**Kick-off: hydrogen demonstrator robot**

Schools and science centres ask us for something livelier than a fuel cell turning a fan. We'll build a small two-legged humanoid robot that runs on hydrogen fuel cells. The audience must see it walk, squat, crawl, wave and turn its head.

**Use**
- Dry, flat indoor floors, with a teacher beside it.
- Hydrogen is its only source of energy: no battery on board.
- Fuel cell output: 8 W at 7.2 V. One fill lasts 0.7 hours at full output.
- It may walk in spells: at least two steps at a time, then no more than 20 s of standing.
- Each hand pushes or carries 50 g. It needn't grip.

**Limits**
- Standing height up to 400 mm, width across the hanging arms up to 200 mm, mass up to 2 kg. It travels in a carry case.

**What it must fit**
- The schools' metal hydride canisters: 4 normal litres, 18 mm diameter, 60 mm body, M8 x 0.75 valve thread. A canister is changed without tools.
- Their programming lead, with a 2.5 mm three-pole plug, used with all covers on.

**Safety and care**
- Gas and drives can each be shut off by hand, without opening anything. Leaked hydrogen must not collect.
- Schools have screwdrivers, hexagon keys and spanners, and no press. Every repair, the fuel cells included, must be possible with those.

**Numbers**
- Ten robots a year.
- Parts and outside work up to 4,000 euros a robot, and no more than 500 euros of tooling for the whole product.

**Our means**
We're a small instrument and robot maker. Between our own shop and regular suppliers we can get printing in plastic, casting, moulding, turning, milling, sheet work, forming, welding, plating, rubber goods and circuit boards, as well as catalogue parts.

# The design

**1. Seventeen equal joints**

Walking, squatting and crawling need hip roll, hip pitch, knee, ankle pitch and ankle roll in each leg. Waving takes shoulder pitch, shoulder roll and elbow. With the head's yaw that makes 17 axes. Hip yaw would add two servos; I leave it out, so the robot turns only by shuffling.

All axes use one digital hobby servo: 41 x 21 x 35 mm, about 45 g, 0.85 N m at stall, 350 degrees a second unloaded. I take 0.4 N m as its lasting torque. Seventeen weigh 0.77 kg; a 65 g class would take 1.1 kg of the 2 kg allowed.

At an estimated 1.5 kg:

| Axis | Load case | N m |
| --- | --- | --- |
| Hip roll | one foot: (0.94 kg x 24 mm + 0.28 kg x 48 mm) x 9.81 | 0.35 |
| Knee | squat, thigh level: 1.18 kg x 9.81 x 53 mm / 2 | 0.31 |
| Hip pitch | torso leaning 45 degrees on both legs: 0.99 kg x 9.81 x 80 mm x 0.71 / 2 | 0.28 |
| Ankle pitch | weight over the toe's edge: 1.41 kg x 9.81 x 46 mm | 0.64 |
| Ankle roll | weight over the sole's inner edge: 1.43 kg x 9.81 x 12.5 mm | 0.18 |
| Shoulder | level arm, 50 g at 125 mm | 0.13 |
| Elbow | level forearm, 50 g | 0.05 |

The head turns about a vertical axis and lifts nothing. In a crawl a hand may take half of the weight, 7.4 N. At 54 mm from a joint's axis that already needs 0.4 N m, so the hands must push close under shoulder and elbow. For hip roll I allow 0.42 N m until a robot is weighed. That is just over the lasting torque, so a step keeps a foot up for 1 s at most. The weight stays within 29 mm of the ankle, except briefly.

**2. Joints held on both sides**

A limb hung on the horn alone would load the servo's output bush with its whole tilting moment. A bent fork therefore spans the horn and a free-turning acetal idler disc on the case's far side, with 46.1 mm between its cheeks. One fork serves twelve times; two back to back make each hip and ankle cross, with 44 mm between axes. The knee's fork is 2 mm shorter. Shoulder pitch and head do hang on the horn alone. They carry only an arm and a servo, except in a crawl, where the shoulder's horn is a weak spot: its bending load has to be worked out before release, and the joint held on both sides if that is too much.

**3. A short thigh that folds**

Two servos in line, tail to tail, need at least 2 x 30.5 = 61 mm between axes. Side by side and slanted 30 degrees, they fit in 53 mm and leave 5.5 mm between the cases. Both sit on one flat plate. A roll servo's stall puts an estimated 270 MPa on its neck, above the 193 MPa yield of 5052, so this plate is 7075-T6, which yields at about 500 MPa.

Standing height is 16 + 44 + 54 + 53 mm to the hip pitch axis, and 183 mm from there to the top of the head: 350 mm.

**4. Eight watts for a seventeen-watt walk**

I estimate 17 W for walking. Cells for all of it would mean five 4 W stacks, and would empty the canister in 20 minutes. Instead, a 15 F capacitor carries the peaks on a 5.8 V bus. It gives 2.1 A for up to 4 s, or 8.4 C, and falls by 8.4 / 15 = 0.56 V. The converter then has 0.6 A to spare and refills it in about 14 s. The controllers measure the bus and time the spells.

**5. Two stacks, no fan**

Twelve cells at 0.6 V give 7.2 V; two stacks at 0.56 A give 8 W. One stack of double area would be about 46 mm across instead of 36, and its air would have to reach 15 mm inward instead of 10. I choose two. Side by side they take 82 mm of the 100 mm torso, which leaves room for the arms inside 200 mm.

Moulded flow plates would break the tooling limit. The separators are plain 0.2 mm gold-plated stainless rings, and the air grooves lie in the bought carbon layers. Hydrogen runs along a hexagonal sleeve at the centre. Three disc springs keep a 900 N clamp on each stack, and the thread draws it shut, so a school needs no press.

**6. Hydrogen in front, cells behind**

The stacks sit on the back, so the canister goes on the chest, where it offsets part of their weight. Its lower 7 mm stands out of the chest cover, to be gripped and unscrewed by hand. The cover is open at both ends and vented. A regulator with relief valve gives 0.25 bar; a cock with a long stem at the neck shuts the gas.

The price is movement: the stack carrier stops the thigh at 44 degrees back, so the controller stops it at 40. With the leg rolled it allows less, down to 24, and the closest pass is an estimated 1.4 mm.

In a crawl the board cover lies on top. Open only toward the torso, it would hold 0.13 L of leaked gas over the live boards. Five slots of 28 x 3 mm therefore pierce its crown and, for standing, six its upper wall; each set opens at least 410 mm². Air with 2% hydrogen, half of what can burn, is 1.9% lighter, and over 25 mm it rises at √(2 x 9.81 x 0.025 x 0.019) = 0.097 m/s. So about 0.6 x 410 mm² x 0.097 m/s = 1.4 L a minute leaves, with 28 mL of hydrogen: 30% of all that the stacks use.

**7. A torso of folded sheet**

The front frame carries both legs. At stall they bend it with 2 x 0.85 = 1.7 N m. Beside its windows and a screw hole a flat 1.2 mm web has 34.6 mm left: 34.6 x 1.2² / 6 = 8.3 mm³, or 205 MPa if it carried this alone. That is above yield, so 11 mm rims run down both sides. The rear frame closes the box, 35 mm behind.

**8. Leads that cross moving hips**

Leg leads run up the back of shin and thigh in clips, then hang in a slack loop between the hip roll servos: 126 mm, of which an estimated 108 are used. The left knee lead goes over its stack in a clear sleeve. All servo leads rise through the carrier's grommeted window to two equal controller boards with twelve outputs each. Switch and programming socket face the back on a raised panel, outside the clear cover.

**How it is made**
- Frames, forks, brackets, feet, hands, chest cover, canister steady and capacitor shelf: 5052-H32 sheet, laser cut, bent and anodised. Moulds can't pay at ten a year. Every inside bend radius equals the sheet's thickness.
- Stack carrier: the same in 2 mm, so that M2 screws find five turns of thread.
- Thigh plates: 7075-T6 sheet, laser cut and left flat.
- Stack end plates: milled 6061-T6, for a flat pressing face and an H7 bore.
- Tie bolts, feed nuts, sleeves and idler discs: turned.
- Separators and collectors: laser cut, polished, gold plated. Rim seals, insulators and pads: cut from sheet.
- Board cover: clear PETG drawn over one simple raised tool, its slots then milled.
- Circuit boards: FR4, etched and populated by a supplier.
- Bought: servos, membranes, O-rings, springs, gas fittings, capacitor, plugs and screws.

**Assembly and service**
1. Set the servos to neutral and build the limbs.
2. Fit shoulder, head and hip servos to the front frame; hang on the legs.
3. Add regulator and cock, then the rear frame.
4. Build each stack upward on its bolt, tighten until the springs stand 3.0 mm high, and test for leaks.
5. Load the stack carrier and screw it to the torso with four screws.
6. Plug in the leads; fit chest cover, arms, board cover and capacitor.
7. Fit tubes and canister; purge through the valve under each stack.

For a stack repair the carrier comes off after its leads, tubes, capacitor and board cover.

**Check against the brief**
- Height 400 mm: met, about 351 with the power plug beside the head. Width 200 mm: met, 180.
- Mass 2 kg: to be tested; estimated at 1.5 kg. Carry case: not in the model yet; it has to be laid out round the robot's 351 x 180 mm.
- 8 W at 7.2 V: to be tested; 2 x 7.2 V x 0.56 A = 8.1 W.
- 0.7 hours: to be tested. 24 cells at 0.56 A use 94 mL a minute, so 4 L last 43 minutes; purging takes some of that. 0.7 hours leave 4,000 - 42 x 93.7 = 65 mL for it, so the gas that purging needs must be worked out.
- Walk, squat, crawl, wave, turn the head: the axes are there; the motions are to be tested. Crawl strokes that keep a loaded hand within 54 mm of shoulder and elbow, measured level, must be worked out first. There is no balance sensor, so the floor must be flat.
- Two steps, then 20 s at most: to be tested; estimated at 3 to 4 s of walking and 15 s of rest.
- 50 g in each hand: met, 0.13 N m at the shoulder against 0.4.
- No battery: met; only the stacks charge the capacitor.
- Canister fit: met, 18 x 60 mm in a 19.2 mm eye, port M8 x 0.75. Change without tools: to be tested, since only 7 mm stands out to grip, 3 mm of it rounded; if fingers slip, the chest cover's lower edge must move up. Programming with covers on: met, by the 2.5 mm three-pole socket on the back panel.
- Gas and drives shut off by hand: met, by the cock's handle above the chest cover and the switch beside the socket. No trapped hydrogen: to be tested throughout; the chest cover is open and vented, and the board cover's slots pass an estimated 28 mL of hydrogen a minute at 2%. How much of a larger leak can reach that cover is still to be worked out.
- Repair with hand tools: met for limbs, servos and stacks; missed for circuit boards, capacitor, switch and power plugs, whose wires are soldered to the boards. Screw terminals must replace those solder joints, so that each part is changed together with its wires; their current rating and the room they take on the boards have to be worked out.
- Cost and tooling: not costed; prices have to be added up against 4,000 and 500 euros before release. One servo type, repeated forks, bent sheet, flat cell plates and a single forming tool serve them.

I haven't yet drawn the screw terminals in the model that follows. They hold up its release, because schools can't solder.

design.py (build123d, millimetres) builds the pieces and their assembly, and ends with product, the parts list, where each made piece names the folder of its shop programs. Its other words: bodies: what moves as one, the first standing still; joins: how the copies of a body hold; joints: a tree, each at 0 in the pose drawn; flexible: thin and springy; stops: copies that meet at the end of a range; cables: drawn only; order: each copy with the way it comes from, and how far; show: about six seconds of the product at work; tube: a soft hose that may be pinched shut; yearly: how many are made in a year; spec: the ratings, loads, sizes and flows of such a product; drives: what moves each axis; tools: tool points with their payload; balances: it walks, flies, swims or balances. Part 1 of 3:

FILE: design.py
"""X runs from the soles to the head, y to the robot's left, z to its back."""
import math
from collections import defaultdict

from build123d import *


# ---- Sheet and screw holes
SHEET, BACK_T = 1.2, 2
BEND_R = SHEET  # every inside radius is one thickness
M2_CLEAR, M2_LOOSE, M3_CLEAR, STUD_D = 2.2, 2.8, 3.4, 3
CLINCH_HOLE, CLINCH_SHANK, CLINCH_D, CLINCH_H = 3.6, 0.8, 4.1, 1.6  # miniature self-clinching nut M2
SQUARE, LOW_HEAD = 8, 0.6  # every joint is screwed on this square, with low heads, so that the legs pass each other
# Screws and plain nuts in metal take a medium thread lock; those in plastic, and the cover's, hold by friction

# ---- Servo: z along the output, from the bottom of the case; the tail points to +x
SERVO_L, SERVO_W, SERVO_H = 41, 21, 35
SERVO_NOSE = SERVO_W / 2
SERVO_TAIL = SERVO_L - SERVO_NOSE
SERVO_MID = SERVO_L / 2 - SERVO_NOSE
GEAR_TOP, TAIL_TOP, TAIL_STEP = 33, 31.5, 17
CASE_SEAMS = (4, 26)
CASE_PITCH = (35, 15)
CASE_THREAD = 8
CASE_HEAD, LABEL, LABEL_X = (3.2, 0.8), (10, 11), 23.5
OUTPUT_BOSS_D, GEAR_BUMP_D = 14, 8
PIVOT_D, PIVOT_L, PIVOT_HOLE = 5, 3.5, 9
LEAD_Z, LEAD_OUT = 8, 1.5
SHAFT_D, SPLINE_TEETH, SPLINE_ROOT, SHAFT_FOOT, SHAFT_TOP = 6, 25, 5.5, 27, 38
HORN_D, HORN_T, HORN_HUB_D, HORN_HUB_Z = 20, 3, 9, 35.3
HORN_BOSS_D, HORN_THREAD = 16, 4.2
CENTRE_RECESS_D, CENTRE_RECESS = 6.2, 1.8
IDLER_T, IDLER_HUB_D, IDLER_SPIGOT_D, IDLER_BORE, IDLER_PLAY = 2, 16.6, 8, 5.2, 0.3

# ---- Fork, in the servo's frame; its base lies toward -x
FORK_W, FORK_REACH, KNEE_FORK_REACH, HORN_CHEEK = 20, 22, 20, 11
FORK_LOW, FORK_HIGH = -6.5, 42
IDLER_FACE, HORN_FACE = FORK_LOW + SHEET, FORK_HIGH - SHEET
ROWS = (10, 10 + SQUARE, 10 + 2 * SQUARE)  # hole rows of a fork's base and a bracket's tabs
LOW_SEAT, HIGH_SEAT = ROWS[0] + SQUARE / 2, ROWS[1] + SQUARE / 2
CHEEK_HOLE_D, SPARE_CIRCLE, SPARE_D, BASE_HOLE_D = 6, 13, 1.6, 4

# ---- Servo bracket, thigh plate and hand
SERVO_ROOM = 0.4  # between a servo and a bent wall
BRACKET_HALF, BRACKET_END = SERVO_W / 2 + SERVO_ROOM, SERVO_TAIL + 3.5
FLANGE_LOW, FLANGE_HIGH, TAB_FOOT, TAB_GAP = 12, 30, 6, 0.8
TAB_HOLES = [(row, side * SQUARE / 2) for row in ROWS[::2] for side in (1, -1)]
THIGH, THIGH_SLANT = 53, 30
THIGH_NOTCH = THIGH * math.cos(math.radians(THIGH_SLANT)) - SERVO_TAIL  # from the knee's axis to the hip servo's tail; the folded shin leaves 3.3 of it to the ankle leads
HAND_W, HAND_TIP_W, HAND_L, FINGER_L, FINGER_ANGLE = 24, 16, 25, 9, 45

# ---- Foot
ANKLE_HEIGHT = 16
SOLE_W, HEEL, SOLE_RIM, SOLE_R = 45, 34, 5.5, 3
TOE = 46
FOOT_BRACKET_W, LIP_W, LIP_H = 40, 22, 7.5
STUD_PITCH = (24, 17)

# ---- Skeleton. The torso's frame stands on the hip pitch axis: x up, y left, z back
LEG_INSIDE = 10  # from the middle to the bottom of the pitch servos
LEG_Y = LEG_INSIDE + LOW_SEAT
CROSS = 2 * FORK_REACH
SHIN, UPPER_ARM = KNEE_FORK_REACH + BRACKET_END, FORK_REACH + BRACKET_END
SHOULDER_X, SHOULDER_Z, SHOULDER_INSIDE = 103.5, -9, 15
ARM_Y = SHOULDER_INSIDE + HORN_FACE + FORK_REACH
NECK_Z = 2

TORSO_TILT, HIP_BACK, KNEE_BENT, ANKLE_BENT = 15.5, 22, -3, -10
ARM_FORWARD, HEAD_TURN = 9, 35
HIP_REACH, KNEE_REACH = 40, 120  # backward; the back plate leaves the unrolled thigh 44
ROLLED_REACH = 24  # the controller takes a degree off the hip's backward reach for each degree of roll, in or out, down to this, which keeps the thigh off the back plate's corner
FOLD_REACH = 110  # the controller's limit on hip and knee together, which keeps the shin 10 from the purge valve
HEEL_REACH = 105  # its limit on knee and ankle together, toes down, which keeps the heel off the stack and its purge valve
HIP_X = ANKLE_HEIGHT + CROSS + SHIN + THIGH

# ---- Torso frames
TORSO_HALF = 50
FRONT_Z = -HIGH_SEAT  # inner face of the front frame
FRAME_GAP, BACK_GAP, SPACER_AF, SPACER_STUD = 35, 10, 5.5, 6
REAR_Z = FRONT_Z + FRAME_GAP
BACK_Z = REAR_Z + SHEET + BACK_GAP
DECK_Z = BACK_Z + BACK_T
TOP_X = SHOULDER_X + BRACKET_END  # underside of the shoulder plate
WAIST_HALF = 35
FRONT_HALF, FRONT_RIM, FRONT_RIM_X = 40, 11, (54, 132)
TOP_REAR, TOP_TAB_W, TOP_TAB_L = 11, 9, 10
LUG_X, LUG_Z, LUG_R, LUG_HOLE_D, LUG_SCREW_Z = TOP_X - 5, -3, 7, 5, 5
REAR_LOW, REAR_RIM_X, REAR_TOP, REAR_RIM = 60, 90, 128, 9
POST_X, POST_Y = (82, 124), 25.5
POSTS = [(x, side * POST_Y) for x in POST_X for side in (1, -1)]
REAR_WINDOW_X, REAR_LIGHTENING = 95, (99, 27, 22, 24)
BACK_LOW, BACK_TOP = 4, 133
CABLE_WINDOW, WINDOW_R, GROMMET_WALL, GROMMET_LIP = (48, 15), 5, 0.8, 1.2
BACK_LIGHTENING = ((29, 23, 25, 34), (61, 14, 20, 24), (103, 28, 30, 32))  # x, y, length, width
FRONT_LIGHTENING, HIP_WINDOW = (110, 19.5, 38, 21), (50, 26, 18)

# ---- Chest: canister, regulator and cock
CHEST_LOW, CHEST_LAP, CHEST_HIGH, CHEST_TOP, CHEST_DEPTH, TONGUE_HALF = 52, 84, 110, 127, 36, 16
CHEST_SCREW_X, CHEST_SCREW_Z = (CHEST_LAP + 5, CHEST_TOP - 5), FRONT_Z - 7
VENT, VENT_PITCH, VENT_COUNT, SIDE_VENT = (30, 6), (9, 36), 6, (14, 34)
CAN_D, CAN_L, CAN_NECK_D, CAN_NECK_L, CAN_STAND = 18, 60, 8, 8, 17
REGULATOR, REGULATOR_X, REGULATOR_PITCH = (22, 20, 28), 116, 14
STEADY_X, STEADY_W, STEADY_FOOT, STEADY_PITCH, STEADY_PLAY = 70, 25, 11, 17, 0.6
COCK_L, COCK_W, PLUG_D, HANDLE_L, HANDLE_H, HANDLE_RISE = 18, 12, 6, 13, 6, 15
GAS_Z = FRONT_Z - SHEET - CAN_STAND

# ---- Gas line
GAS_BORE, PORT_D, PORT_CORE, PORT_L, GASKET_D, GASKET_T = 2, 5, 4.2, 4, 8, 0.5  # M5 ports, each sealed on its face
CAN_GASKET, CAN_GAP = (7.5, 4.5, 1.2), 1  # squeezed 17% when the canister's shoulder seats, it fills 72% of its room
TUBE_D, TUBE_BORE, TUBE_GRIP = 4, 2.5, 7  # push-in fittings for 4 mm tube
FITTING_D, ELBOW_RISE, ELBOW_REACH, CONNECTOR_L = 9, 6.5, 13, 11
UNION_L, UNION_PITCH, UNION_D = 34, 10, 10.5
UNION_X, UNION_Y, UNION_Z = 90, 21.5, 76
UNION_NECK_D, UNION_TIE_X, MOUNT_W = 10, 114.5, 9
TUBE_CLIP, TUBE_LIFT, TUBE_CLIP_Y, TUBE_CLIP_Z = (7, 8, 7.5), 4.5, 40, 4

# ---- Fuel cell stack: z along the tie bolt, from the lower end plate's outer face
CELLS, STACK_D, STACK_X, STACK_Y, STACK_RISE, PLATE_T, PAD_T = 12, 36, 10, 23, 19, 4, 1.5
PLATE_FOOT_PITCH, PLATE_FOOT_DEPTH, PLATE_FACE_HOLE = 24, 6, (13.5, -5)
STACK_SLOT, PAD_WINDOW = 3.6, (22, 28)  # the slots take a stack 0.7 longer or shorter
SEPARATOR_T = 0.2
FOIL, BLADE_W, BLADE_L, BLADE_ANGLE = 0.5, 4.8, 8, 42  # blade for a 4.8 x 0.5 receptacle
GALLERY_D, MEMBRANE_D, ANODE_D, GLAND_D, SEAL_ROOM = 8.3, 34, 30, 13.6, 0.6
CATHODE_T, MEMBRANE_T, ANODE_T, INSULATOR_T = 1.4, 0.1, 0.6, 0.8  # the layers are rigid carbon paper, 80% pores, to 0.03
AIR_WAYS, AIR_WAY, AIR_WAY_END = 12, (1.5, 0.9), 9  # at 0.56 A the innermost air keeps a quarter of its oxygen
RIM_SEAL_T = 0.8  # calendered FKM of 55 Shore A, to 0.05; squeezed 25% to the anode layer's thickness
RING_BORE, RING_CORD = 9, 1.8  # O-ring to ISO 3601; squeezed 22% it fills 67% of its gland, and its bore stays 8.7, clear of the gas ways
RING_RECESS = CATHODE_T - INSULATOR_T
CELL_T = CATHODE_T + MEMBRANE_T + ANODE_T
FIRST_CELL = PLATE_T + INSULATOR_T + FOIL
STACK_L = 2 * FIRST_CELL + CELLS * CELL_T + (CELLS - 1) * SEPARATOR_T
# Laid up loose, the seals and springs stand 9.1 higher than clamped. Even so the sleeve pilots every cell and the upper end plate, and the nut takes 2.4 of thread
SLEEVE_AF, SLEEVE_L, SLEEVE_BORE, SLEEVE_PORT = 7, 41, 5.2, 2  # slips over the bolt
SLEEVE_END_D, SLEEVE_TAPER = 6.8, 1.5  # a cone at each end, growing by this much in diameter a mm
PLATE_BORE, PLATE_LEAD_IN = 8.2, (0.4, 0.7)  # H7
BOLT_D, BOLT_L, BOLT_THREAD, BOLT_AF, BOLT_HEAD = 5, 60, 13, 10, 8
COLLAR_D, COLLAR_L, COLLAR_LAND, COLLAR_GROOVE_D, COLLAR_EDGE = 8.1, 6.6, 0.8, 5.8, 0.2
COLLAR_RING, NUT_RING, NUT_GLAND = (5.5, 1.5), (9, 1.5), (12.2, 1.15)  # O-rings, squeezed 20 and 23%; neither bears the clamp
DISC_D, DISC_BORE, DISC_T, DISC_FREE, DISC_FITTED, DISCS = 16, 8.2, 0.9, 1.25, 1, 3  # DIN 2093 A 16, in series: 900 N as fitted, and 60 N less if the cells settle by 0.05
SPRING_L = DISCS * DISC_FITTED
PORT_DEPTH, BOLT_BORE, FEED_AT, FEED_D, FEED_GROOVE_D, GROOVE_W = 5, 2, 2.5, 1, 4.4, 2
NUT_AF, NUT_L, NUT_PORT = 14, 24, 19.5
NUT_POCKET, NUT_THREAD, TAP_RUN_OUT = 7.5, 20.3, 1.5  # from its face
VALVE_AF, VALVE_COLLAR, NIPPLE_D, NIPPLE_L = 7, 1.5, 4, 4.5
VALVE_STUD, VALVE_BORE, VALVE_MOUTH, VALVE_LIFT, PIN_D, POPPET = 3.5, 2.7, (3.2, 2), 0.8, 0.9, (3.2, 0.5)
PURGE_CAP_D, PURGE_CAP_L, TERMINAL_L = 5.5, 5.5, 18

# ---- Electrics
COVER_X, COVER_L, COVER_W, COVER_H, COVER_T = 103, 52, 94, 33, 1
COVER_R, COVER_EDGE_R, COVER_DRAFT, COVER_RIM, COVER_HOLE_D = 10, 8, 4, (4, 3), 2.6
COVER_SCREWS = [(COVER_X + a * 26, b * 46) for a in (1, -1) for b in (1, -1)]
COVER_SLOT, CROWN_SLOT_Y, WALL_SLOT_PITCH, WALL_SLOT_Z = (28, 3), (-34, -8, 0, 8, 34), (34, 7), 13  # too narrow for an M2 screw's head; those in the crown keep clear of the Y union's mount
BOARD_T, BOARD_LIFT, BOARD_R, BOARD_SPACER_D = 1.6, 4, 2, 4
CONTROLLER, CONTROLLER_HOLES, CONTROLLER_Y = (45, 35), (39, 29), POST_Y
NOTCH_W = 6.5  # passes the back plate's screws
CONVERTER, CONVERTER_HOLES, CONVERTER_X, CONVERTER_SHIFT = (22, 84), (15, 62), 60, -7
WIRE_PADS = {"left plus": (-3.5, -37.5), "right plus": (-3.5, -43), "left minus": (-8, -37.5), "right minus": (-8, -43), "out plus": (2, -38.5),
             "out minus": (2, -45), "capacitor plus": (7.5, -38.5), "capacitor minus": (7.5, -45), "switch in": (-2.5, 31), "switch out": (2.5, 31)}
HEAVY_PADS = [name for name in WIRE_PADS if name.startswith(("out", "capacitor"))]
STACK_PADS = [name for name in WIRE_PADS if name.startswith(("left", "right"))]
SUPPLY_PADS = {"plus": (19.5, 7.5), "minus": (19.5, -7.5)}
BOARD_Z = DECK_Z + BOARD_LIFT
PIN_PITCH, CHANNEL_PITCH, BANK_Y, BANK = 2.54, 3.81, 12.7, 6
CHANNELS = [((k - (BANK - 1) / 2) * CHANNEL_PITCH, side * BANK_Y) for side in (1, -1) for k in range(BANK)]
SERIAL_PORTS = [(-19.5, 7.6), (-19.5, -7.6)]  # to the computer, and to the other board
HEADER_H, PIN_L, PIN_W, SERVO_PLUG_H = 2.5, 6, 0.64, 14  # 2.54 mm pin header
CAPACITOR_D, CAPACITOR_L, CAPACITOR_X = 27, 38, 46  # holds two balanced cells of 30 F 3 V, 12.5 across
SHELF_W, SHELF_L = CAPACITOR_D, 20
SHELF_Z = DECK_Z + 32.5
# Switch and serial socket look to the back, so that no arm covers them or strikes the plug
PANEL_X, PANEL_W, PANEL_RISE, PANEL_EDGE = 60, 22, 30, 33
PANEL_Z = BACK_Z + PANEL_RISE - BACK_T  # its underside
SWITCH_Y, SWITCH_BODY, SWITCH_PITCH, SWITCH_SLOT = 37.5, (11, 7, 8), 15, (8, 4.5)
JACK_AT, JACK_D, JACK_BODY, JACK_BUSH, JACK_NUT = (54, 46), 4, (7, 8), 4.5, (6.5, 1.5)  # for a 2.5 mm three-pole plug
LEAD_HOLE, LEAD_HOLE_D = (67, 41), 9  # passes the serial lead's plug
TIE_W, TIE_T, WIRE_TIE_W, BUNDLE_D, STACK_BUNDLE_D = 3.5, 1, 2.5, 7, 5
CLIP_SIZE, CLIP_WAY = (6, 12, 6), (9, 3.8)
KNEE_CLIP = (8, 17)  # along the servo, and from the middle
THIGH_CLIP, HIP_CLIP, SHELF_CLIP = (-19, 5, 30), (64, 6.5), (7, 50.2)  # x, z, heading; x, y; y, z
BIG_PLUG, MAIN_PLUG, SMALL_PLUG = (45, 14, 10), (52, 14, 10), (38, 10, 8)
CORE_D, WIRE_D, MAIN_WIRE_D, WIRE_HOLE, MAIN_WIRE_HOLE = 1.2, 2, 2.8, 1.6, 2.15  # cores of 0.25, 0.75 and 1.5 mm2
LEAD_SLEEVE_D = 4.6  # PVC, shrunk onto a servo lead

SETBACK = BEND_R + SHEET  # from the outside of a square corner to where its bend starts
DOWN = (Align.CENTER, Align.CENTER, Align.MAX)
UP = (Align.CENTER, Align.CENTER, Align.MIN)
FROM_EDGE = (Align.MIN, Align.CENTER)


def grid(dx, dy, x=0, y=0):
    """The four corners of a screw pattern."""
    return [(x + a * dx / 2, y + b * dy / 2) for a in (1, -1) for b in (1, -1)]


CASE_HOLES = grid(*CASE_PITCH, SERVO_MID)
HORN_HOLES = grid(SQUARE, SQUARE)
IDLER_HOLES = HORN_HOLES[0], HORN_HOLES[3]


def setback(angle):
    return SETBACK * math.tan(math.radians(angle) / 2)


def fold(edge, width, angle=90, sheet=SHEET):
    """Adds a bend, and gives the plane of the flange beyond it. edge lies on the sheet's underside, x outward; a positive angle folds up."""
    axis = Axis(edge.origin + edge.z_dir * (2 * sheet if angle > 0 else -sheet), edge.y_dir * (-1 if angle > 0 else 1))
    section = Plane(edge.origin + edge.z_dir * sheet / 2, edge.y_dir, edge.x_dir) * Face.make_rect(width, sheet)
    revolve(section, axis, abs(angle))
    return Plane(edge.origin + (edge.origin - axis.position).rotate(Axis((0, 0, 0), axis.direction), abs(angle)) - (edge.origin - axis.position),
                 *(way.rotate(Axis((0, 0, 0), axis.direction), abs(angle)) for way in (edge.x_dir, edge.z_dir)))


def edge_of(plane, x, y=0, turn=0):
    """A place on a sheet's edge, looking outward at that angle."""
    return Plane(plane.location * Location((x, y, 0), (0, 0, turn)))


def round_corners(sketch, radius, axis=Axis.X, group=-1):
    """Rounds the corners at one end of a sketch."""
    fillet(sketch.vertices().group_by(axis)[group], radius)


# ======== Limbs


def make_fork(reach=FORK_REACH):
    """Spans a servo's horn and idler disc."""
    base, rise = Plane((-reach, 0, 0), x_dir=(0, 0, 1), z_dir=(1, 0, 0)), reach - HORN_CHEEK
    start, end = FORK_LOW + SETBACK, FORK_HIGH - rise - setback(45)
    slope_l = rise * math.sqrt(2) - 2 * setback(45)
    with BuildPart() as fork:
        with BuildSketch(base):
            with Locations((start, 0)):
                Rectangle(end - start, FORK_W, align=FROM_EDGE)
            with Locations([(row, side * SQUARE / 2) for row in ROWS for side in (1, -1)]):
                Circle(M2_CLEAR / 2, mode=Mode.SUBTRACT)
            with Locations((LOW_SEAT, 0), (HIGH_SEAT, 0)):
                Circle(BASE_HOLE_D / 2, mode=Mode.SUBTRACT)
        extrude(amount=SHEET)
        slope = fold(edge_of(base, end), FORK_W, 45)
        with BuildSketch(slope):
            Rectangle(slope_l, FORK_W, align=FROM_EDGE)
        extrude(amount=SHEET)
        cheeks = [(fold(edge_of(slope, slope_l), FORK_W, 45), HORN_CHEEK - setback(45)),
                  (fold(edge_of(base, start, 0, 180), FORK_W), reach - SETBACK)]
        for cheek, to_axis in cheeks:
            with BuildSketch(cheek):
                Rectangle(to_axis, FORK_W, align=FROM_EDGE)
                with Locations((to_axis, 0)):
                    Circle(FORK_W / 2)
                    Circle(CHEEK_HOLE_D / 2, mode=Mode.SUBTRACT)
                    with Locations(HORN_HOLES):
                        Circle(M2_CLEAR / 2, mode=Mode.SUBTRACT)
                    with PolarLocations(SPARE_CIRCLE / 2, 4):
                        Circle(SPARE_D / 2, mode=Mode.SUBTRACT)
            extrude(amount=SHEET)
    return fork.part


def make_knee_fork():
    """The shin's fork, a little shorter than the others."""
    return make_fork(KNEE_FORK_REACH)


def make_servo_bracket():
    """A channel under a servo; clinch nuts in its two tabs take a fork, a hand or the shoulder plate."""
    base = Plane.XY.offset(-SHEET)
    end, half = BRACKET_END - SETBACK, BRACKET_HALF - BEND_R
    low, high, rise = FLANGE_LOW - BEND_R, FLANGE_HIGH - BEND_R, FLANGE_HIGH - FLANGE_LOW
    tab_w, tab_mid = FLANGE_HIGH - TAB_FOOT, (FLANGE_HIGH + TAB_FOOT) / 2
    with BuildPart() as bracket:
        with BuildSketch(base):
            with Locations((-SERVO_NOSE, 0)):
                Rectangle(end + SERVO_NOSE, 2 * half, align=FROM_EDGE)
            Circle(PIVOT_HOLE / 2, mode=Mode.SUBTRACT)
            with Locations(CASE_HOLES):
                Circle(M2_CLEAR / 2, mode=Mode.SUBTRACT)
        extrude(amount=SHEET)
        flange = fold(edge_of(base, (end - SERVO_NOSE) / 2, half, 90), end + SERVO_NOSE)
        nose = (end + SERVO_NOSE) / 2
        with BuildSketch(flange) as outline:
            Polygon((0, -nose), (high, -nose), (high, 2 - nose), (low, 2 + rise - nose), (low, nose), (0, nose), align=None)
            fillet(outline.vertices().group_by(Axis.Y)[-1].sort_by(Axis.X)[-1], 2)
        extrude(amount=SHEET)
        tab = fold(edge_of(flange, tab_mid - BEND_R, -nose, -90), tab_w)
        with BuildSketch(tab) as outline:
            Rectangle(half - TAB_GAP / 2, tab_w, align=FROM_EDGE)
            round_corners(outline, 1)
            with Locations([(half - SQUARE / 2, row - tab_mid) for row in ROWS[::2]]):
                Circle(CLINCH_HOLE / 2, mode=Mode.SUBTRACT)
        extrude(amount=SHEET)
        mirror(about=Plane.XZ)
    return bracket.part


THIGH_SERVOS = [Location((0, 0, 0), (0, 0, 180 - THIGH_SLANT)), Location((-THIGH, 0, 0), (0, 0, -THIGH_SLANT))]


def make_thigh_plate():
    """Carries the hip and knee servos side by side, tails opposed. Its front edge runs straight from one to the other; the notch at the back passes the knee's fork and the leads."""
    hip, knee = THIGH_SERVOS
    with BuildPart() as plate:
        with BuildSketch() as outline:
            three = [Pos(-SERVO_NOSE, SERVO_NOSE), Pos(-SERVO_NOSE, -SERVO_NOSE), Pos(SERVO_TAIL, -SERVO_NOSE)]
            corners = [*(hip * corner for corner in three), *(knee * corner for corner in (Pos(THIGH_NOTCH, SERVO_NOSE), *three))]
            Polygon(*[(corner.position.X, corner.position.Y) for corner in corners], align=None)
            fillet(outline.vertices(), 2)
            with Locations(THIGH_SERVOS):
                Circle(PIVOT_HOLE / 2, mode=Mode.SUBTRACT)
                with Locations(CASE_HOLES):
                    Circle(M2_CLEAR / 2, mode=Mode.SUBTRACT)
        extrude(amount=SHEET, dir=(0, 0, 1))
    return plate.part


WRIST_HOLES = grid(SQUARE, ROWS[2] - ROWS[0])


def make_hand():
    """A plate with its tip turned in. The wrist lies on z = 0, the plate stands toward +x."""
    outer = BRACKET_HALF + SHEET - SETBACK
    with BuildPart() as hand:
        with BuildSketch() as wrist:
            with Locations((-BRACKET_HALF, 0)):
                Rectangle(BRACKET_HALF + outer, HAND_W, align=FROM_EDGE)
            round_corners(wrist, 2, group=0)
            with Locations(WRIST_HOLES):
                Circle(M2_CLEAR / 2, mode=Mode.SUBTRACT)
        extrude(amount=SHEET)
        palm = fold(edge_of(Plane.XY, outer), HAND_W)
        with BuildSketch(palm):
            Polygon((0, -HAND_W / 2), (HAND_L, -HAND_TIP_W / 2), (HAND_L, HAND_TIP_W / 2), (0, HAND_W / 2), align=None)
        extrude(amount=SHEET)
        with BuildSketch(fold(edge_of(palm, HAND_L), HAND_TIP_W, FINGER_ANGLE)) as tip:
            Rectangle(FINGER_L, HAND_TIP_W, align=FROM_EDGE)
            round_corners(tip, 4)
        extrude(amount=SHEET)
    return hand.part


FOOT_STUDS = grid(*STUD_PITCH, 0, GEAR_TOP / 2 - HIGH_SEAT)


def make_sole():
    """y runs from the toe to the heel, and is 0 under the ankle pitch axis."""
    half, middle = SOLE_W / 2 - SETBACK, (HEEL - TOE) / 2
    with BuildPart() as sole:
        with BuildSketch():
            with Locations((0, middle)):
                Rectangle(2 * half, HEEL + TOE)
            with Locations(FOOT_STUDS):
                Circle(STUD_D / 2, mode=Mode.SUBTRACT)  # seats of M3 flush studs
        extrude(amount=SHEET)
        for side in (1, -1):
            with BuildSketch(fold(edge_of(Plane.XY, side * half, middle, 90 - side * 90), HEEL + TOE)) as rim:
                Rectangle(SOLE_RIM - SETBACK, HEEL + TOE, align=FROM_EDGE)
                round_corners(rim, SOLE_R)
            extrude(amount=SHEET)
    return sole.part


def make_foot_bracket():
    """The ankle roll servo is screwed to its wall, and a lip stiffens the far edge; either slot takes the pivot, for the left or the right foot."""
    front, rear = BEND_R - HIGH_SEAT, GEAR_TOP + SERVO_ROOM - BEND_R - HIGH_SEAT
    to_axis = ANKLE_HEIGHT - SHEET - SETBACK
    with BuildPart() as bracket:
        with BuildSketch() as base:
            with Locations((0, (front + rear) / 2)):
                Rectangle(FOOT_BRACKET_W, rear - front)
            round_corners(base, 2, Axis.Y)
            with Locations(FOOT_STUDS):
                Circle(M3_CLEAR / 2, mode=Mode.SUBTRACT)
        extrude(amount=SHEET)
        with BuildSketch(fold(edge_of(Plane.XY, 0, front, -90), FOOT_BRACKET_W)) as wall:
            Rectangle(to_axis + SERVO_NOSE, FOOT_BRACKET_W, align=FROM_EDGE)
            round_corners(wall, 1)
            with Locations([(to_axis + SERVO_NOSE, side * SERVO_MID) for side in (1, -1)]):
                SlotCenterToCenter(SERVO_W, PIVOT_HOLE, mode=Mode.SUBTRACT)
            with Locations(grid(*CASE_PITCH[::-1], to_axis)):
                Circle(M2_CLEAR / 2, mode=Mode.SUBTRACT)
        extrude(amount=SHEET)
        with BuildSketch(fold(edge_of(Plane.XY, 0, rear, 90), LIP_W)) as lip:
            Rectangle(LIP_H - SETBACK, LIP_W, align=FROM_EDGE)
            round_corners(lip, 1)
        extrude(amount=SHEET)
    return bracket.part


def make_idler_disc():
    """Turns on the servo's rear pivot and carries the fork's second cheek."""
    hub_end, recess = -SHEET - IDLER_PLAY, -PIVOT_L + IDLER_PLAY
    with BuildPart() as idler:
        with BuildSketch(Plane.XZ):
            Polygon((CENTRE_RECESS_D / 2, IDLER_FACE), (HORN_D / 2 - 0.4, IDLER_FACE), (HORN_D / 2, IDLER_FACE + 0.4), (HORN_D / 2, IDLER_FACE + IDLER_T),
                    (IDLER_HUB_D / 2, IDLER_FACE + IDLER_T), (IDLER_HUB_D / 2, hub_end), (IDLER_SPIGOT_D / 2, hub_end), (IDLER_SPIGOT_D / 2, -IDLER_PLAY),
                    (IDLER_BORE / 2 + 0.3, -IDLER_PLAY), (IDLER_BORE / 2, -IDLER_PLAY - 0.3), (IDLER_BORE / 2, recess), (CENTRE_RECESS_D / 2, recess), align=None)
        revolve()
        with Locations(IDLER_HOLES):
            Hole(1)
    return idler.part


# ======== Torso


HIP_SERVO_HOLES = [(CROSS + x, side * LEG_Y + y) for side in (1, -1) for x, y in CASE_HOLES]
SHOULDER_HOLES = [(side * (SHOULDER_INSIDE + row), SHOULDER_Z + z) for side in (1, -1) for row in ROWS[::2] for z in (SQUARE / 2, -SQUARE / 2)]
REGULATOR_HOLES = [(REGULATOR_X + side * REGULATOR_PITCH / 2, 0) for side in (1, -1)]
STEADY_HOLES = [(STEADY_X + STEADY_FOOT - 3.5, side * STEADY_PITCH / 2) for side in (1, -1)]


def make_front_frame():
    """A channel that carries the hip roll servos; its rims take the legs' moment past the posts, and its top is folded back into the shoulder plate."""
    base = Plane.XY.offset(FRONT_Z - SHEET)
    top, foot, half = TOP_X - BEND_R, CROSS - SERVO_NOSE - 1, TORSO_HALF - SHEET - SETBACK
    web, rim_l, rim_mid = FRONT_HALF - SETBACK, FRONT_RIM_X[1] - FRONT_RIM_X[0], sum(FRONT_RIM_X) / 2
    behind = lambda z: z - FRONT_Z - BEND_R
    with BuildPart() as frame:
        with BuildSketch(base) as outline:
            with Locations((foot, 0)):
                Rectangle(top - foot, 2 * web, align=FROM_EDGE)
            round_corners(outline, 3, group=0)
            with Locations((CROSS, LEG_Y), (CROSS, -LEG_Y)):
                Circle(PIVOT_HOLE / 2, mode=Mode.SUBTRACT)
            with Locations(HIP_SERVO_HOLES):
                Circle(M2_CLEAR / 2, mode=Mode.SUBTRACT)
            with Locations(POSTS[:2] + REGULATOR_HOLES):
                Circle(M3_CLEAR / 2, mode=Mode.SUBTRACT)
            with Locations(STEADY_HOLES):
                Circle(CLINCH_HOLE / 2, mode=Mode.SUBTRACT)
            with Locations((HIP_WINDOW[0], 0)):
                RectangleRounded(*HIP_WINDOW[1:], 4, mode=Mode.SUBTRACT)
            x, y, length, width = FRONT_LIGHTENING
            with Locations((x, y), (x, -y)):
                RectangleRounded(length, width, 4, mode=Mode.SUBTRACT)
        extrude(amount=SHEET)
        for side in (1, -1):
            with BuildSketch(fold(edge_of(base, rim_mid, side * web, side * 90), rim_l, -90)) as rim:
                Rectangle(FRONT_RIM - SETBACK, rim_l, align=FROM_EDGE)
                round_corners(rim, 3)
                with Locations([(FRONT_Z - SETBACK - CHEST_SCREW_Z, side * (rim_mid - x)) for x in CHEST_SCREW_X]):
                    Circle(CLINCH_HOLE / 2, mode=Mode.SUBTRACT)
            extrude(amount=SHEET)
        shoulders = fold(edge_of(base, top), 2 * web)
        with BuildSketch(shoulders) as outline:
            side = [(0, web), (half - web, half), (behind(TOP_REAR), half)]
            Polygon(*[(x, -y) for x, y in side], *side[::-1], align=None)
            round_corners(outline, 1.5)
            with Locations([(behind(z), y) for y, z in SHOULDER_HOLES] + grid(SQUARE, SQUARE, behind(NECK_Z))):
                Circle(M2_CLEAR / 2, mode=Mode.SUBTRACT)
            with Locations((behind(NECK_Z), 0)):
                Circle(CHEEK_HOLE_D / 2, mode=Mode.SUBTRACT)
        extrude(amount=SHEET)
        for side in (1, -1):
            with BuildSketch(fold(edge_of(shoulders, behind(LUG_SCREW_Z), side * half, side * 90), TOP_TAB_W)) as tab:
                Rectangle(TOP_TAB_L - SETBACK, TOP_TAB_W, align=FROM_EDGE)
                round_corners(tab, 3)
                with Locations((top - LUG_X, 0)):
                    Circle(CLINCH_HOLE / 2, mode=Mode.SUBTRACT)
            extrude(amount=SHEET)
    return frame.part


def make_rear_frame():
    """Its side rims end in lugs that are screwed to the shoulder plate."""
    base = Plane((0, 0, REAR_Z + SHEET), x_dir=(1, 0, 0), z_dir=(0, 0, -1))
    half, middle, length = TORSO_HALF - SETBACK, (REAR_RIM_X + REAR_TOP) / 2, REAR_TOP - REAR_RIM_X
    lug, reach, rim_w = LUG_X - middle, REAR_Z - BEND_R - LUG_Z, REAR_RIM - SETBACK
    with BuildPart() as frame:
        with BuildSketch(base) as outline:
            side = [(REAR_LOW, WAIST_HALF), (REAR_RIM_X - half + WAIST_HALF, WAIST_HALF), (REAR_RIM_X, half), (REAR_TOP, half)]
            Polygon(*[(x, -y) for x, y in side], *side[::-1], align=None)
            round_corners(outline, 3, group=0)
            with Locations((REAR_WINDOW_X, 0)):
                RectangleRounded(*CABLE_WINDOW, WINDOW_R, mode=Mode.SUBTRACT)
            with Locations(POSTS):
                Circle(M3_CLEAR / 2, mode=Mode.SUBTRACT)
            x, y, *size = REAR_LIGHTENING
            with Locations((x, y), (x, -y)):
                RectangleRounded(*size, 4, mode=Mode.SUBTRACT)
        extrude(amount=SHEET)
        with BuildSketch(fold(edge_of(base, middle, -half, -90), length)) as rim:
            Polygon((0, -length / 2), (rim_w, -length / 2), (rim_w, lug - 2 * LUG_R), (rim_w + LUG_R, lug - LUG_R), (reach + LUG_R, lug - LUG_R),
                    (reach + LUG_R, lug + LUG_R), (0, lug + LUG_R), align=None)
            fillet(rim.vertices().group_by(Axis.X)[-1], LUG_R - 1.5)
            fillet(rim.vertices().group_by(Axis.Y)[-1].sort_by(Axis.X)[0], LUG_R - 1.5)
            with Locations((reach, lug)):
                Circle(LUG_HOLE_D / 2, mode=Mode.SUBTRACT)
            with Locations((reach + LUG_Z - LUG_SCREW_Z, lug)):
                Circle(M2_LOOSE / 2, mode=Mode.SUBTRACT)
        extrude(amount=SHEET)
        mirror(about=Plane.XZ)
    return frame.part


STACK_FEET = [(STACK_X + along, side * STACK_Y + across * PLATE_FOOT_PITCH / 2)
              for side in (1, -1) for along in (PLATE_T / 2, STACK_L - PLATE_T / 2) for across in (1, -1)]
BOARD_POSTS = [*grid(*CONTROLLER_HOLES, COVER_X, CONTROLLER_Y), *grid(*CONTROLLER_HOLES, COVER_X, -CONTROLLER_Y), *grid(*CONVERTER_HOLES, CONVERTER_X)]


def make_back_plate():
    """Carries the stacks and the boards; a tab on its left is folded up and over into the panel of switch and serial socket."""
    base, tab_h = Plane.XY.offset(BACK_Z), PANEL_RISE - 4 * BACK_T
    with BuildPart() as plate:
        with BuildSketch(base):
            with Locations((BACK_LOW, 0)):
                RectangleRounded(BACK_TOP - BACK_LOW, 2 * TORSO_HALF, 2, align=FROM_EDGE)
            with Locations((COVER_X, 0)):
                RectangleRounded(*CABLE_WINDOW, WINDOW_R, mode=Mode.SUBTRACT)
            with Locations(POSTS):
                Circle(M3_CLEAR / 2, mode=Mode.SUBTRACT)
            with Locations(LEAD_HOLE):
                Circle(LEAD_HOLE_D / 2, mode=Mode.SUBTRACT)
            with Locations(STACK_FEET):
                SlotOverall(STACK_SLOT, M2_CLEAR, mode=Mode.SUBTRACT)
            with Locations(BOARD_POSTS + COVER_SCREWS):
                Circle(1, mode=Mode.SUBTRACT)
            for x, y, length, width in BACK_LIGHTENING:
                with Locations((x, y), (x, -y)):
                    RectangleRounded(length, width, 4, mode=Mode.SUBTRACT)
        extrude(amount=BACK_T)
        tab = fold(edge_of(base, PANEL_X, TORSO_HALF, 90), PANEL_W, sheet=BACK_T)
        with BuildSketch(tab):
            Rectangle(tab_h, PANEL_W, align=FROM_EDGE)
        extrude(amount=BACK_T)
        with BuildSketch(fold(edge_of(tab, tab_h), PANEL_W, sheet=BACK_T)) as panel:
            Rectangle(TORSO_HALF - PANEL_EDGE, PANEL_W, align=FROM_EDGE)
            round_corners(panel, 2)
            with Locations((TORSO_HALF - SWITCH_Y, 0)):
                RectangleRounded(*SWITCH_SLOT[::-1], 1, mode=Mode.SUBTRACT)
                with GridLocations(0, SWITCH_PITCH, 1, 2):
                    Circle(M2_CLEAR / 2, mode=Mode.SUBTRACT)
            with Locations((TORSO_HALF - JACK_AT[1], PANEL_X - JACK_AT[0])):
                Circle(JACK_D / 2 + 0.1, mode=Mode.SUBTRACT)
        extrude(amount=BACK_T)
    return plate.part


def make_chest_cover():
    """Laps over the front frame's rims and guards the canister, and with its tongue the regulator and the cock; open at both ends, so that no gas collects."""
    floor = FRONT_Z - SHEET - CHEST_DEPTH
    base = Plane.XY.offset(floor)
    half, middle, length = FRONT_HALF - BEND_R, (CHEST_LOW + CHEST_HIGH) / 2, CHEST_HIGH - CHEST_LOW
    wall_h = CHEST_DEPTH - SETBACK - BEND_R
    with BuildPart() as cover:
        with BuildSketch(base) as outline:
            side = [(CHEST_LOW, half), (CHEST_HIGH, half), (CHEST_TOP, TONGUE_HALF)]
            Polygon(*[(x, -y) for x, y in side], *side[::-1], align=None)
            round_corners(outline, 5)
            with Locations((middle, 0)):
                with GridLocations(*VENT_PITCH, VENT_COUNT, 2):
                    SlotOverall(*VENT, rotation=90, mode=Mode.SUBTRACT)
        extrude(amount=SHEET)
        with BuildSketch(fold(edge_of(base, middle, half, 90), length)) as wall:
            Polygon((0, -length / 2), (wall_h / 6, -length / 2), (wall_h - FRONT_RIM + SETBACK, middle - CHEST_TOP), (wall_h, middle - CHEST_TOP),
                    (wall_h, middle - CHEST_LAP), (wall_h / 3, length / 2), (0, length / 2), align=None)
            round_corners(wall, 2)
            with Locations((wall_h * 0.4, (SIDE_VENT[1] - length) / 2 + 4)):
                RectangleRounded(*SIDE_VENT, 4, mode=Mode.SUBTRACT)
            with Locations([(CHEST_SCREW_Z - floor - SETBACK, middle - x) for x in CHEST_SCREW_X]):
                Circle(M2_LOOSE / 2, mode=Mode.SUBTRACT)
        extrude(amount=SHEET)
        mirror(about=Plane.XZ)
    return cover.part


def make_canister_steady():
    """A rigid eye round the middle of the canister."""
    base = Plane((STEADY_X + STEADY_FOOT, 0, FRONT_Z - SHEET), x_dir=(-1, 0, 0), z_dir=(0, 0, -1))
    to_axis = CAN_STAND - SETBACK
    with BuildPart() as steady:
        with BuildSketch(base) as foot:
            Rectangle(STEADY_FOOT - SETBACK, STEADY_W, align=FROM_EDGE)
            round_corners(foot, 2, group=0)
            with Locations([(STEADY_X + STEADY_FOOT - x, y) for x, y in STEADY_HOLES]):
                Circle(M2_CLEAR / 2, mode=Mode.SUBTRACT)
        extrude(amount=SHEET)
        with BuildSketch(fold(edge_of(base, STEADY_FOOT - SETBACK), STEADY_W)):
            Rectangle(to_axis, STEADY_W, align=FROM_EDGE)
            with Locations((to_axis, 0)):
                Circle(STEADY_W / 2)
                Circle(CAN_D / 2 + STEADY_PLAY, mode=Mode.SUBTRACT)
        extrude(amount=SHEET)
    return steady.part


STACK_Z = DECK_Z + PAD_T + STACK_RISE
SHELF_HOLES = [(side * (STACK_Y - PLATE_FACE_HOLE[0]), STACK_Z + PLATE_FACE_HOLE[1]) for side in (1, -1)]


def make_capacitor_shelf():
    """Screwed to the stacks' upper end plates; the capacitor is tied onto it."""
    foot = SHELF_HOLES[0][1] - 4
    base = Plane((STACK_X + STACK_L, 0, foot), x_dir=(0, 0, 1), z_dir=(1, 0, 0))
    height = SHELF_Z - SETBACK - foot
    with BuildPart() as shelf:
        with BuildSketch(base) as leg:
            Rectangle(height, SHELF_W, align=FROM_EDGE)
            round_corners(leg, 2, group=0)
            with Locations([(z - foot, y) for y, z in SHELF_HOLES]):
                Circle(M2_CLEAR / 2, mode=Mode.SUBTRACT)
        extrude(amount=SHEET)
        with BuildSketch(fold(edge_of(base, height), SHELF_W)) as seat:
            Rectangle(SHELF_L, SHELF_W, align=FROM_EDGE)
            round_corners(seat, 3)
        extrude(amount=SHEET)
    return shelf.part


def dome(inset):
    """The board cover's outer form, or its inner one at an inset of the wall."""
    with BuildPart() as form:
        with BuildSketch():
            RectangleRounded(COVER_L - 2 * inset, COVER_W - 2 * inset, COVER_R - inset)
        extrude(amount=COVER_H - inset, taper=COVER_DRAFT)
        fillet(form.edges().group_by(Axis.Z)[-1], COVER_EDGE_R - inset)
    return form.part


def make_board_cover():
    """Clear, over the controller boards and the spare lead. Leaked hydrogen leaves by the crown's slots in a crawl, and by the upper wall's when the robot stands."""
    outside, inside = dome(0), dome(COVER_T)
    with BuildPart() as cover:
        with BuildSketch():
            Rectangle(COVER_L + 2 * COVER_RIM[0], COVER_W + 2 * COVER_RIM[1])
        extrude(amount=COVER_T)
        add(outside)
        add(inside, mode=Mode.SUBTRACT)
        with Locations([(x - COVER_X, y) for x, y in COVER_SCREWS]):
            Hole(COVER_HOLE_D / 2)
        with BuildSketch(Plane.XY.offset(COVER_H)):
            with Locations([(0, y) for y in CROWN_SLOT_Y]):
                SlotOverall(*COVER_SLOT)
        extrude(amount=-2 * COVER_T, mode=Mode.SUBTRACT)
        with BuildSketch(Plane.YZ.offset(COVER_L / 2)):
            with Locations((0, WALL_SLOT_Z)):
                with GridLocations(*WALL_SLOT_PITCH, 2, 3):
                    SlotOverall(*COVER_SLOT)
        extrude(amount=-COVER_R, mode=Mode.SUBTRACT)
    return cover.part


def bare_board(size, holes, shift=0, notches=()):
    with BuildSketch() as outline:
        with Locations((0, shift)):
            RectangleRounded(*size, BOARD_R)
        with Locations(grid(*holes)):
            Circle(M2_CLEAR / 2, mode=Mode.SUBTRACT)
        for x in notches:
            with Locations((x + math.copysign(NOTCH_W / 2, x), 0)):
                SlotCenterToCenter(NOTCH_W, NOTCH_W, mode=Mode.SUBTRACT)
    return outline.sketch


def make_controller_board():
    """Twelve servo outputs, a microcontroller and a motion memory."""
    with BuildPart() as board:
        extrude(bare_board(CONTROLLER, CONTROLLER_HOLES, notches=[x - COVER_X for x in POST_X]), BOARD_T)
        with Locations(*SUPPLY_PADS.values()):
            Hole(WIRE_HOLE / 2)
    return board.part


def make_converter_board():
    """Blocking diodes, step-down converter, fuse and the transistor that switches the servo bus."""
    with BuildPart() as board:
        extrude(bare_board(CONVERTER, CONVERTER_HOLES, CONVERTER_SHIFT), BOARD_T)
        with Locations([WIRE_PADS[name] for name in STACK_PADS]):
            Hole(WIRE_HOLE / 2)
        with Locations([WIRE_PADS[name] for name in HEAVY_PADS]):
            Hole(MAIN_WIRE_HOLE / 2)
    return board.part


# ======== Fuel cell stack


def make_end_plate():
    """Stands on its flat side (-y); the cells press on z = 0. Its bore slides on the tie bolt's collar, or centres on the sleeve."""
    with BuildPart() as plate:
        with BuildSketch():
            Circle(STACK_D / 2)
            Rectangle(STACK_D, STACK_RISE, align=(Align.CENTER, Align.MAX))
            with Locations([(side * PLATE_FACE_HOLE[0], PLATE_FACE_HOLE[1]) for side in (1, -1)]):
                Circle(1, mode=Mode.SUBTRACT)
        extrude(amount=PLATE_T)
        Hole(PLATE_BORE / 2)
        with Locations((0, 0, PLATE_T)):
            Cone(PLATE_BORE / 2, PLATE_BORE / 2 + PLATE_LEAD_IN[0], PLATE_LEAD_IN[1], align=DOWN, mode=Mode.SUBTRACT)
        Cylinder(GLAND_D / 2, RING_RECESS, align=UP, mode=Mode.SUBTRACT)
        with Locations(Plane((0, -STACK_RISE, PLATE_T / 2), x_dir=(1, 0, 0), z_dir=(0, -1, 0))):
            with GridLocations(PLATE_FOOT_PITCH, 0, 2, 1):
                Hole(1, PLATE_FOOT_DEPTH)
                Hole(0.8, PLATE_FOOT_DEPTH + 1.5)
    return plate.part


def make_stack_pad():
    """Keeps the separators' rims clear of the back plate; air rises through its window."""
    with BuildPart() as pad:
        with BuildSketch():
            RectangleRounded(STACK_L + 4, STACK_D + 2, 1)
            with Locations(grid(STACK_L - PLATE_T, PLATE_FOOT_PITCH)):
                SlotOverall(STACK_SLOT, M2_CLEAR, mode=Mode.SUBTRACT)
            RectangleRounded(*PAD_WINDOW, 4, mode=Mode.SUBTRACT)
        extrude(amount=PAD_T)
    return pad.part


def ring(outer, bore, thickness):
    with BuildPart() as disc:
        with BuildSketch():
            Circle(outer / 2)
            Circle(bore / 2, mode=Mode.SUBTRACT)
        extrude(amount=thickness)
    return disc.part


def make_separator():
    """Joins two cells in series; its rim is the cooling fin."""
    return ring(STACK_D, GALLERY_D, SEPARATOR_T)


def make_rim_seal():
    """Keeps the hydrogen in the anode layer, on whose edge it centres."""
    return ring(MEMBRANE_D, ANODE_D + SEAL_ROOM, RIM_SEAL_T)


def make_o_ring(bore, cord):
    with BuildPart() as seal:
        Torus((bore + cord) / 2, cord / 2)
    return seal.part


def make_centre_seal():
    """Keeps the hydrogen out of a cathode layer, or seals inside an insulator."""
    return make_o_ring(RING_BORE, RING_CORD)


def make_disc_spring():
    """As fitted; its outer edge bears on z = 0."""
    with BuildPart() as spring:
        with BuildSketch(Plane.XZ):
            Polygon((DISC_D / 2, 0), (DISC_D / 2, DISC_T), (DISC_BORE / 2, DISC_FITTED), (DISC_BORE / 2, DISC_FITTED - DISC_T), align=None)
        revolve()
    return spring.part


def make_insulator():
    """A rigid ring between collector and end plate."""
    return ring(STACK_D, GLAND_D, INSULATOR_T)


def make_collector():
    """An end cell's plate, of the separators' metal and coat, with a blade for the wire."""
    with BuildPart() as collector:
        with BuildSketch() as outline:
            Circle(STACK_D / 2)
            Rectangle(STACK_D / 2 + BLADE_L, BLADE_W, align=FROM_EDGE)
            chamfer(outline.vertices().group_by(Axis.X)[-1], 0.8)
            Circle(GALLERY_D / 2, mode=Mode.SUBTRACT)
        extrude(amount=FOIL)
    return collector.part


def make_membrane():
    """A coated membrane between its porous cathode layer (below) and anode layer. Air comes in, and water leaves, by the cathode layer's rim and grooves."""
    with BuildPart() as membrane:
        for outer, bore, start, thickness in ((MEMBRANE_D, GLAND_D, 0, CATHODE_T), (MEMBRANE_D, GALLERY_D, CATHODE_T, MEMBRANE_T),
                                              (ANODE_D, GALLERY_D, CATHODE_T + MEMBRANE_T, ANODE_T)):
            with BuildSketch(Plane.XY.offset(start)):
                Circle(outer / 2)
                Circle(bore / 2, mode=Mode.SUBTRACT)
            extrude(amount=thickness)
        with BuildSketch():
            with PolarLocations(AIR_WAY_END, AIR_WAYS):
                Rectangle(MEMBRANE_D / 2, AIR_WAY[0], align=FROM_EDGE)
        extrude(amount=AIR_WAY[1], mode=Mode.SUBTRACT)
    return membrane.part


FEED_PITCH = SLEEVE_L - 2 * FEED_AT


def make_sleeve():
    """Centres the cells on its corners and insulates them from the bolt; gas runs along its flats. It goes on either way up, and floats 0.9 between collar and nut."""
    with BuildPart() as sleeve:
        with BuildSketch():
            RegularPolygon(SLEEVE_AF / 2, 6, major_radius=False)
            Circle(SLEEVE_BORE / 2, mode=Mode.SUBTRACT)
        extrude(amount=SLEEVE_L / 2, both=True)
        with BuildSketch(Plane.XZ):
            nose = SLEEVE_END_D / 2
            Polygon((nose, SLEEVE_L / 2), (nose + SLEEVE_TAPER, SLEEVE_L / 2), (nose + SLEEVE_TAPER, SLEEVE_L / 2 - 2), align=None)
            mirror(about=Plane.XZ)
        revolve(mode=Mode.SUBTRACT)
        with Locations(Plane.XZ):
            with GridLocations(0, FEED_PITCH, 1, 2):
                Hole(SLEEVE_PORT / 2)
    return sleeve.part


BOLT_FEEDS = (-COLLAR_L - FEED_AT, -COLLAR_L - FEED_AT - FEED_PITCH)
COLLAR_GROOVE = COLLAR_LAND + GROOVE_W / 2 - COLLAR_L
BOLT_GROOVES = [(COLLAR_GROOVE_D, COLLAR_GROOVE), *((FEED_GROOVE_D, z) for z in BOLT_FEEDS)]


def make_tie_bolt():
    """Clamps the stack through the disc springs, which its collar guides. Gas enters by its tip, and leaves for the purge by the port in its head."""
    with BuildPart() as bolt:
        with BuildSketch():
            RegularPolygon(BOLT_AF / 2, 6, major_radius=False)
        extrude(amount=BOLT_HEAD)
        Cylinder(COLLAR_D / 2, COLLAR_L, align=DOWN)
        chamfer(bolt.edges().group_by(Axis.Z)[0], COLLAR_EDGE)
        Cylinder(BOLT_D / 2, BOLT_L, align=DOWN)
        chamfer(bolt.edges().group_by(Axis.Z)[0], 0.5)
        with BuildSketch(Plane.XZ):
            with Locations([(d / 2, z) for d, z in BOLT_GROOVES]):
                Rectangle(BOLT_D, GROOVE_W, align=FROM_EDGE)
        revolve(mode=Mode.SUBTRACT)
        with Locations((0, 0, BOLT_HEAD)):
            Hole(PORT_D / 2, PORT_DEPTH)
            Hole(PORT_CORE / 2, PORT_DEPTH + TAP_RUN_OUT)
            Hole(BOLT_BORE / 2, BOLT_HEAD - BOLT_FEEDS[0] + 1)
        with Locations(Plane((0, 0, -BOLT_L), z_dir=(0, 0, -1))):
            Hole(BOLT_BORE / 2, BOLT_L + BOLT_FEEDS[1] + 1)
        with Locations([Plane.XZ.shift_origin((0, 0, z)) for z in BOLT_FEEDS]):
            Hole(FEED_D / 2)
    return bolt.part

def make_feed_nut():
    """A cap nut that seats on the end plate at z = 0, round its O-ring. Its pocket takes the sleeve's end, and gas enters by the port in its +y flat."""
    with BuildPart() as nut:
        with BuildSketch():
            RegularPolygon(NUT_AF / 2, 6, major_radius=False)
        extrude(amount=NUT_L)
        with Locations(Plane.XY.reverse()):
            Hole(NUT_GLAND[0] / 2, NUT_GLAND[1])
            Hole(GALLERY_D / 2, NUT_POCKET)
            Hole(BOLT_D / 2, NUT_THREAD)
            Hole(PORT_CORE / 2, NUT_THREAD + TAP_RUN_OUT)
        with Locations(Plane((0, NUT_AF / 2, NUT_PORT), z_dir=(0, 1, 0))):
            Hole(PORT_D / 2, PORT_L)
            Hole(PORT_CORE / 2, PORT_L + TAP_RUN_OUT)
    return nut.part


# ======== Bought parts


def make_servo_case():
    with BuildPart() as case:
        with BuildSketch():
            with Locations((SERVO_MID, 0)):
                RectangleRounded(SERVO_L, SERVO_W, 1.5)
        extrude(amount=GEAR_TOP)
        chamfer(case.edges().group_by(Axis.Z)[0] + case.edges().group_by(Axis.Z)[-1], 0.8)
        with BuildSketch(Plane.XZ):
            Polygon((TAIL_STEP - 1.5, GEAR_TOP), (TAIL_STEP, TAIL_TOP), (SERVO_TAIL, TAIL_TOP), (SERVO_TAIL, GEAR_TOP), align=None)
        extrude(amount=SERVO_W, both=True, dir=(0, 1, 0), mode=Mode.SUBTRACT)
        with BuildSketch(*[Plane.XY.offset(z) for z in CASE_SEAMS]):
            with Locations((SERVO_MID, 0)):
                Rectangle(SERVO_L + 2, SERVO_W + 2)
                RectangleRounded(SERVO_L - 0.6, SERVO_W - 0.6, 1.2, mode=Mode.SUBTRACT)
        extrude(amount=0.4, mode=Mode.SUBTRACT)
        with BuildSketch(Plane.XY.offset(GEAR_TOP)):
            Circle(OUTPUT_BOSS_D / 2)
            with Locations((SERVO_MID, 0)):
                Circle(GEAR_BUMP_D / 2)
        extrude(amount=SERVO_H - GEAR_TOP)
        with Locations((LABEL_X, 0, TAIL_TOP)):
            Box(*LABEL, 0.2, align=DOWN, mode=Mode.SUBTRACT)  # the label's panel
        with Locations([(x, y, TAIL_TOP if x > TAIL_STEP else GEAR_TOP) for x, y in CASE_HOLES]):
            Cylinder(CASE_HEAD[0] / 2, CASE_HEAD[1], align=UP)  # heads of the gear cover's screws
        Cylinder(PIVOT_D / 2, PIVOT_L, align=DOWN)
        with Locations((-SERVO_NOSE, 0, LEAD_Z)):
            Box(2 * LEAD_OUT, 4, 6)
        with Locations((0, 0, SERVO_H)):
            Hole(SHAFT_D / 2 + 0.05, SERVO_H - SHAFT_FOOT)
        with Locations(CASE_HOLES):
            Cylinder(1, CASE_THREAD, align=UP, mode=Mode.SUBTRACT)
        with Locations((0, 0, -PIVOT_L)):
            Cylinder(1.5, CASE_THREAD, align=UP, mode=Mode.SUBTRACT)
    return case.part


def spline(z):
    """The 25-tooth output spline of a standard hobby servo."""
    with BuildSketch(Plane.XY.offset(z)) as teeth:
        Polygon(*[tuple(Vector((SPLINE_ROOT if k % 2 else SHAFT_D) / 2, 0).rotate(Axis.Z, k * 180 / SPLINE_TEETH))[:2] for k in range(2 * SPLINE_TEETH)], align=None)
    return teeth.sketch


def make_servo_output():
    with BuildPart() as output:
        with Locations((0, 0, SHAFT_FOOT)):
            Cylinder(SHAFT_D / 2, SERVO_H - SHAFT_FOOT, align=UP)
        extrude(spline(SERVO_H), SHAFT_TOP - SERVO_H)
        with Locations((0, 0, SHAFT_TOP)):
            Hole(1.5, CASE_THREAD)
    return output.part


def make_horn():
    with BuildPart() as horn:
        with Locations((0, 0, HORN_FACE)):
            Cylinder(HORN_D / 2, HORN_T, align=DOWN)
            chamfer(horn.edges().group_by(Axis.Z)[-1], 0.4)
            Cylinder(HORN_BOSS_D / 2, HORN_THREAD, align=DOWN)
            Cylinder(HORN_HUB_D / 2, HORN_FACE - HORN_HUB_Z, align=DOWN)
            CounterBoreHole(1.6, CENTRE_RECESS_D / 2, CENTRE_RECESS)
            with Locations(HORN_HOLES):
                Hole(1)
        extrude(spline(SERVO_H), SHAFT_TOP - SERVO_H, mode=Mode.SUBTRACT)
    return horn.part


def make_screw(d, length, head_d, head_h, socket=0):
    """A pan head with a cross recess, or a button head with a socket."""
    with BuildPart() as screw:
        Cylinder(head_d / 2, head_h, align=UP)
        chamfer(screw.edges().group_by(Axis.Z)[-1], head_h / 2)
        Cylinder(d / 2, length, align=DOWN)
        with BuildSketch(Plane.XY.offset(head_h)):
            if socket:
                RegularPolygon(socket / 2, 6, major_radius=False)
            else:
                Rectangle(d, d / 4)
                Rectangle(d / 4, d)
        extrude(amount=-head_h * 0.6, mode=Mode.SUBTRACT)
    return screw.part


def make_hexagon(across, height, d, stud=0):
    """A nut or a spacer; with a stud at its foot, the thread ends 3 mm above it."""
    with BuildPart() as hexagon:
        with BuildSketch():
            RegularPolygon(across / 2, 6, major_radius=False)
        extrude(amount=height)
        with Locations((0, 0, height)):
            Hole(d / 2, height - 3 if stud else height)
        if stud:
            Cylinder(d / 2, stud, align=DOWN)
    return hexagon.part


def make_stud():
    with BuildPart() as stud:
        Cylinder(STUD_D / 2, 5, align=UP)
    return stud.part


def make_clinch_nut():
    """Its body stands on z = 0, its shank lies in the sheet."""
    with BuildPart() as nut:
        Cylinder(CLINCH_D / 2, CLINCH_H, align=UP)
        Cylinder(CLINCH_HOLE / 2, CLINCH_SHANK, align=DOWN)
        Hole(1)
    return nut.part


def make_canister():
    """The valve's thread points to +z from the shoulder at z = 0."""
    with BuildPart() as canister:
        Cylinder(CAN_D / 2, CAN_L, align=DOWN)
        fillet(canister.edges().filter_by(GeomType.CIRCLE), 3)
        Cylinder(CAN_NECK_D / 2, CAN_NECK_L, align=UP)
        with Locations((0, 0, CAN_NECK_L)):
            Hole(GAS_BORE / 2, 2 * CAN_NECK_L)
    return canister.part


def make_regulator():
    """The canister screws in from -x, the cock from +y, each onto its own gasket; it is screwed down on its +z face."""
    length, width, depth = REGULATOR
    with BuildPart() as regulator:
        with Locations((0, 0, CAN_STAND)):
            Box(length, width, depth, align=DOWN)
        fillet(regulator.edges().filter_by(Axis.Y), 2)
        with Locations(Plane((0, -width / 2, 0), z_dir=(0, -1, 0))):
            Cylinder(9, 12, align=UP)  # spring bonnet
            Cylinder(3, 17, align=UP)  # locked setting screw
        with Locations(Plane((-length / 2, 0, 0), z_dir=(-1, 0, 0))):
            Hole(CAN_NECK_D / 2, CAN_NECK_L + CAN_GAP)
            Hole(GAS_BORE / 2, length / 2 + 1.5)
        with Locations(Plane((0, width / 2, 0), z_dir=(0, 1, 0))):
            Hole(PORT_D / 2, PORT_DEPTH)
            Hole(GAS_BORE / 2, width / 2 + 1.5)
        with Locations([(x - REGULATOR_X, y, CAN_STAND) for x, y in REGULATOR_HOLES]):
            Hole(1.5, 7)
    return regulator.part


def make_cock_body():
    """Gas runs along x; the plug stands along z, between two stops."""
    with BuildPart() as body:
        Box(COCK_L, COCK_W, COCK_W)
        with Locations(Plane((-COCK_L / 2, 0, 0), z_dir=(-1, 0, 0))):
            Cylinder(PORT_D / 2, PORT_L, align=UP)
        with Locations(Plane((COCK_L / 2, 0, 0), z_dir=(1, 0, 0))):
            Hole(PORT_D / 2, PORT_DEPTH)
            Hole(GAS_BORE / 2)
        with Locations((0, 0, COCK_W / 2)):
            Hole(PLUG_D / 2 + 0.02, COCK_W - 2)
            with Locations((5, -2.5), (-2.5, 5)):
                Box(2, 2, 3, align=UP)
    return body.part


def make_cock_plug():
    """Its lug meets the body's stops; its handle stands clear beyond the regulator and the elbow."""
    with BuildPart() as plug:
        with Locations((0, 0, 2 - COCK_W / 2)):
            Cylinder(PLUG_D / 2, COCK_W / 2 - 2 + HANDLE_RISE + HANDLE_H, align=UP)
        with Locations((0, 0, COCK_W / 2 + 0.5)):
            Box(PLUG_D, 3, 2.5, align=(Align.MIN, Align.CENTER, Align.MIN))
        with Locations((0, 0, HANDLE_RISE)):
            Box(HANDLE_L, 3, HANDLE_H, align=(Align.MAX, Align.CENTER, Align.MIN))
        with Locations(Plane.YZ):
            Hole(GAS_BORE / 2)
    return plug.part
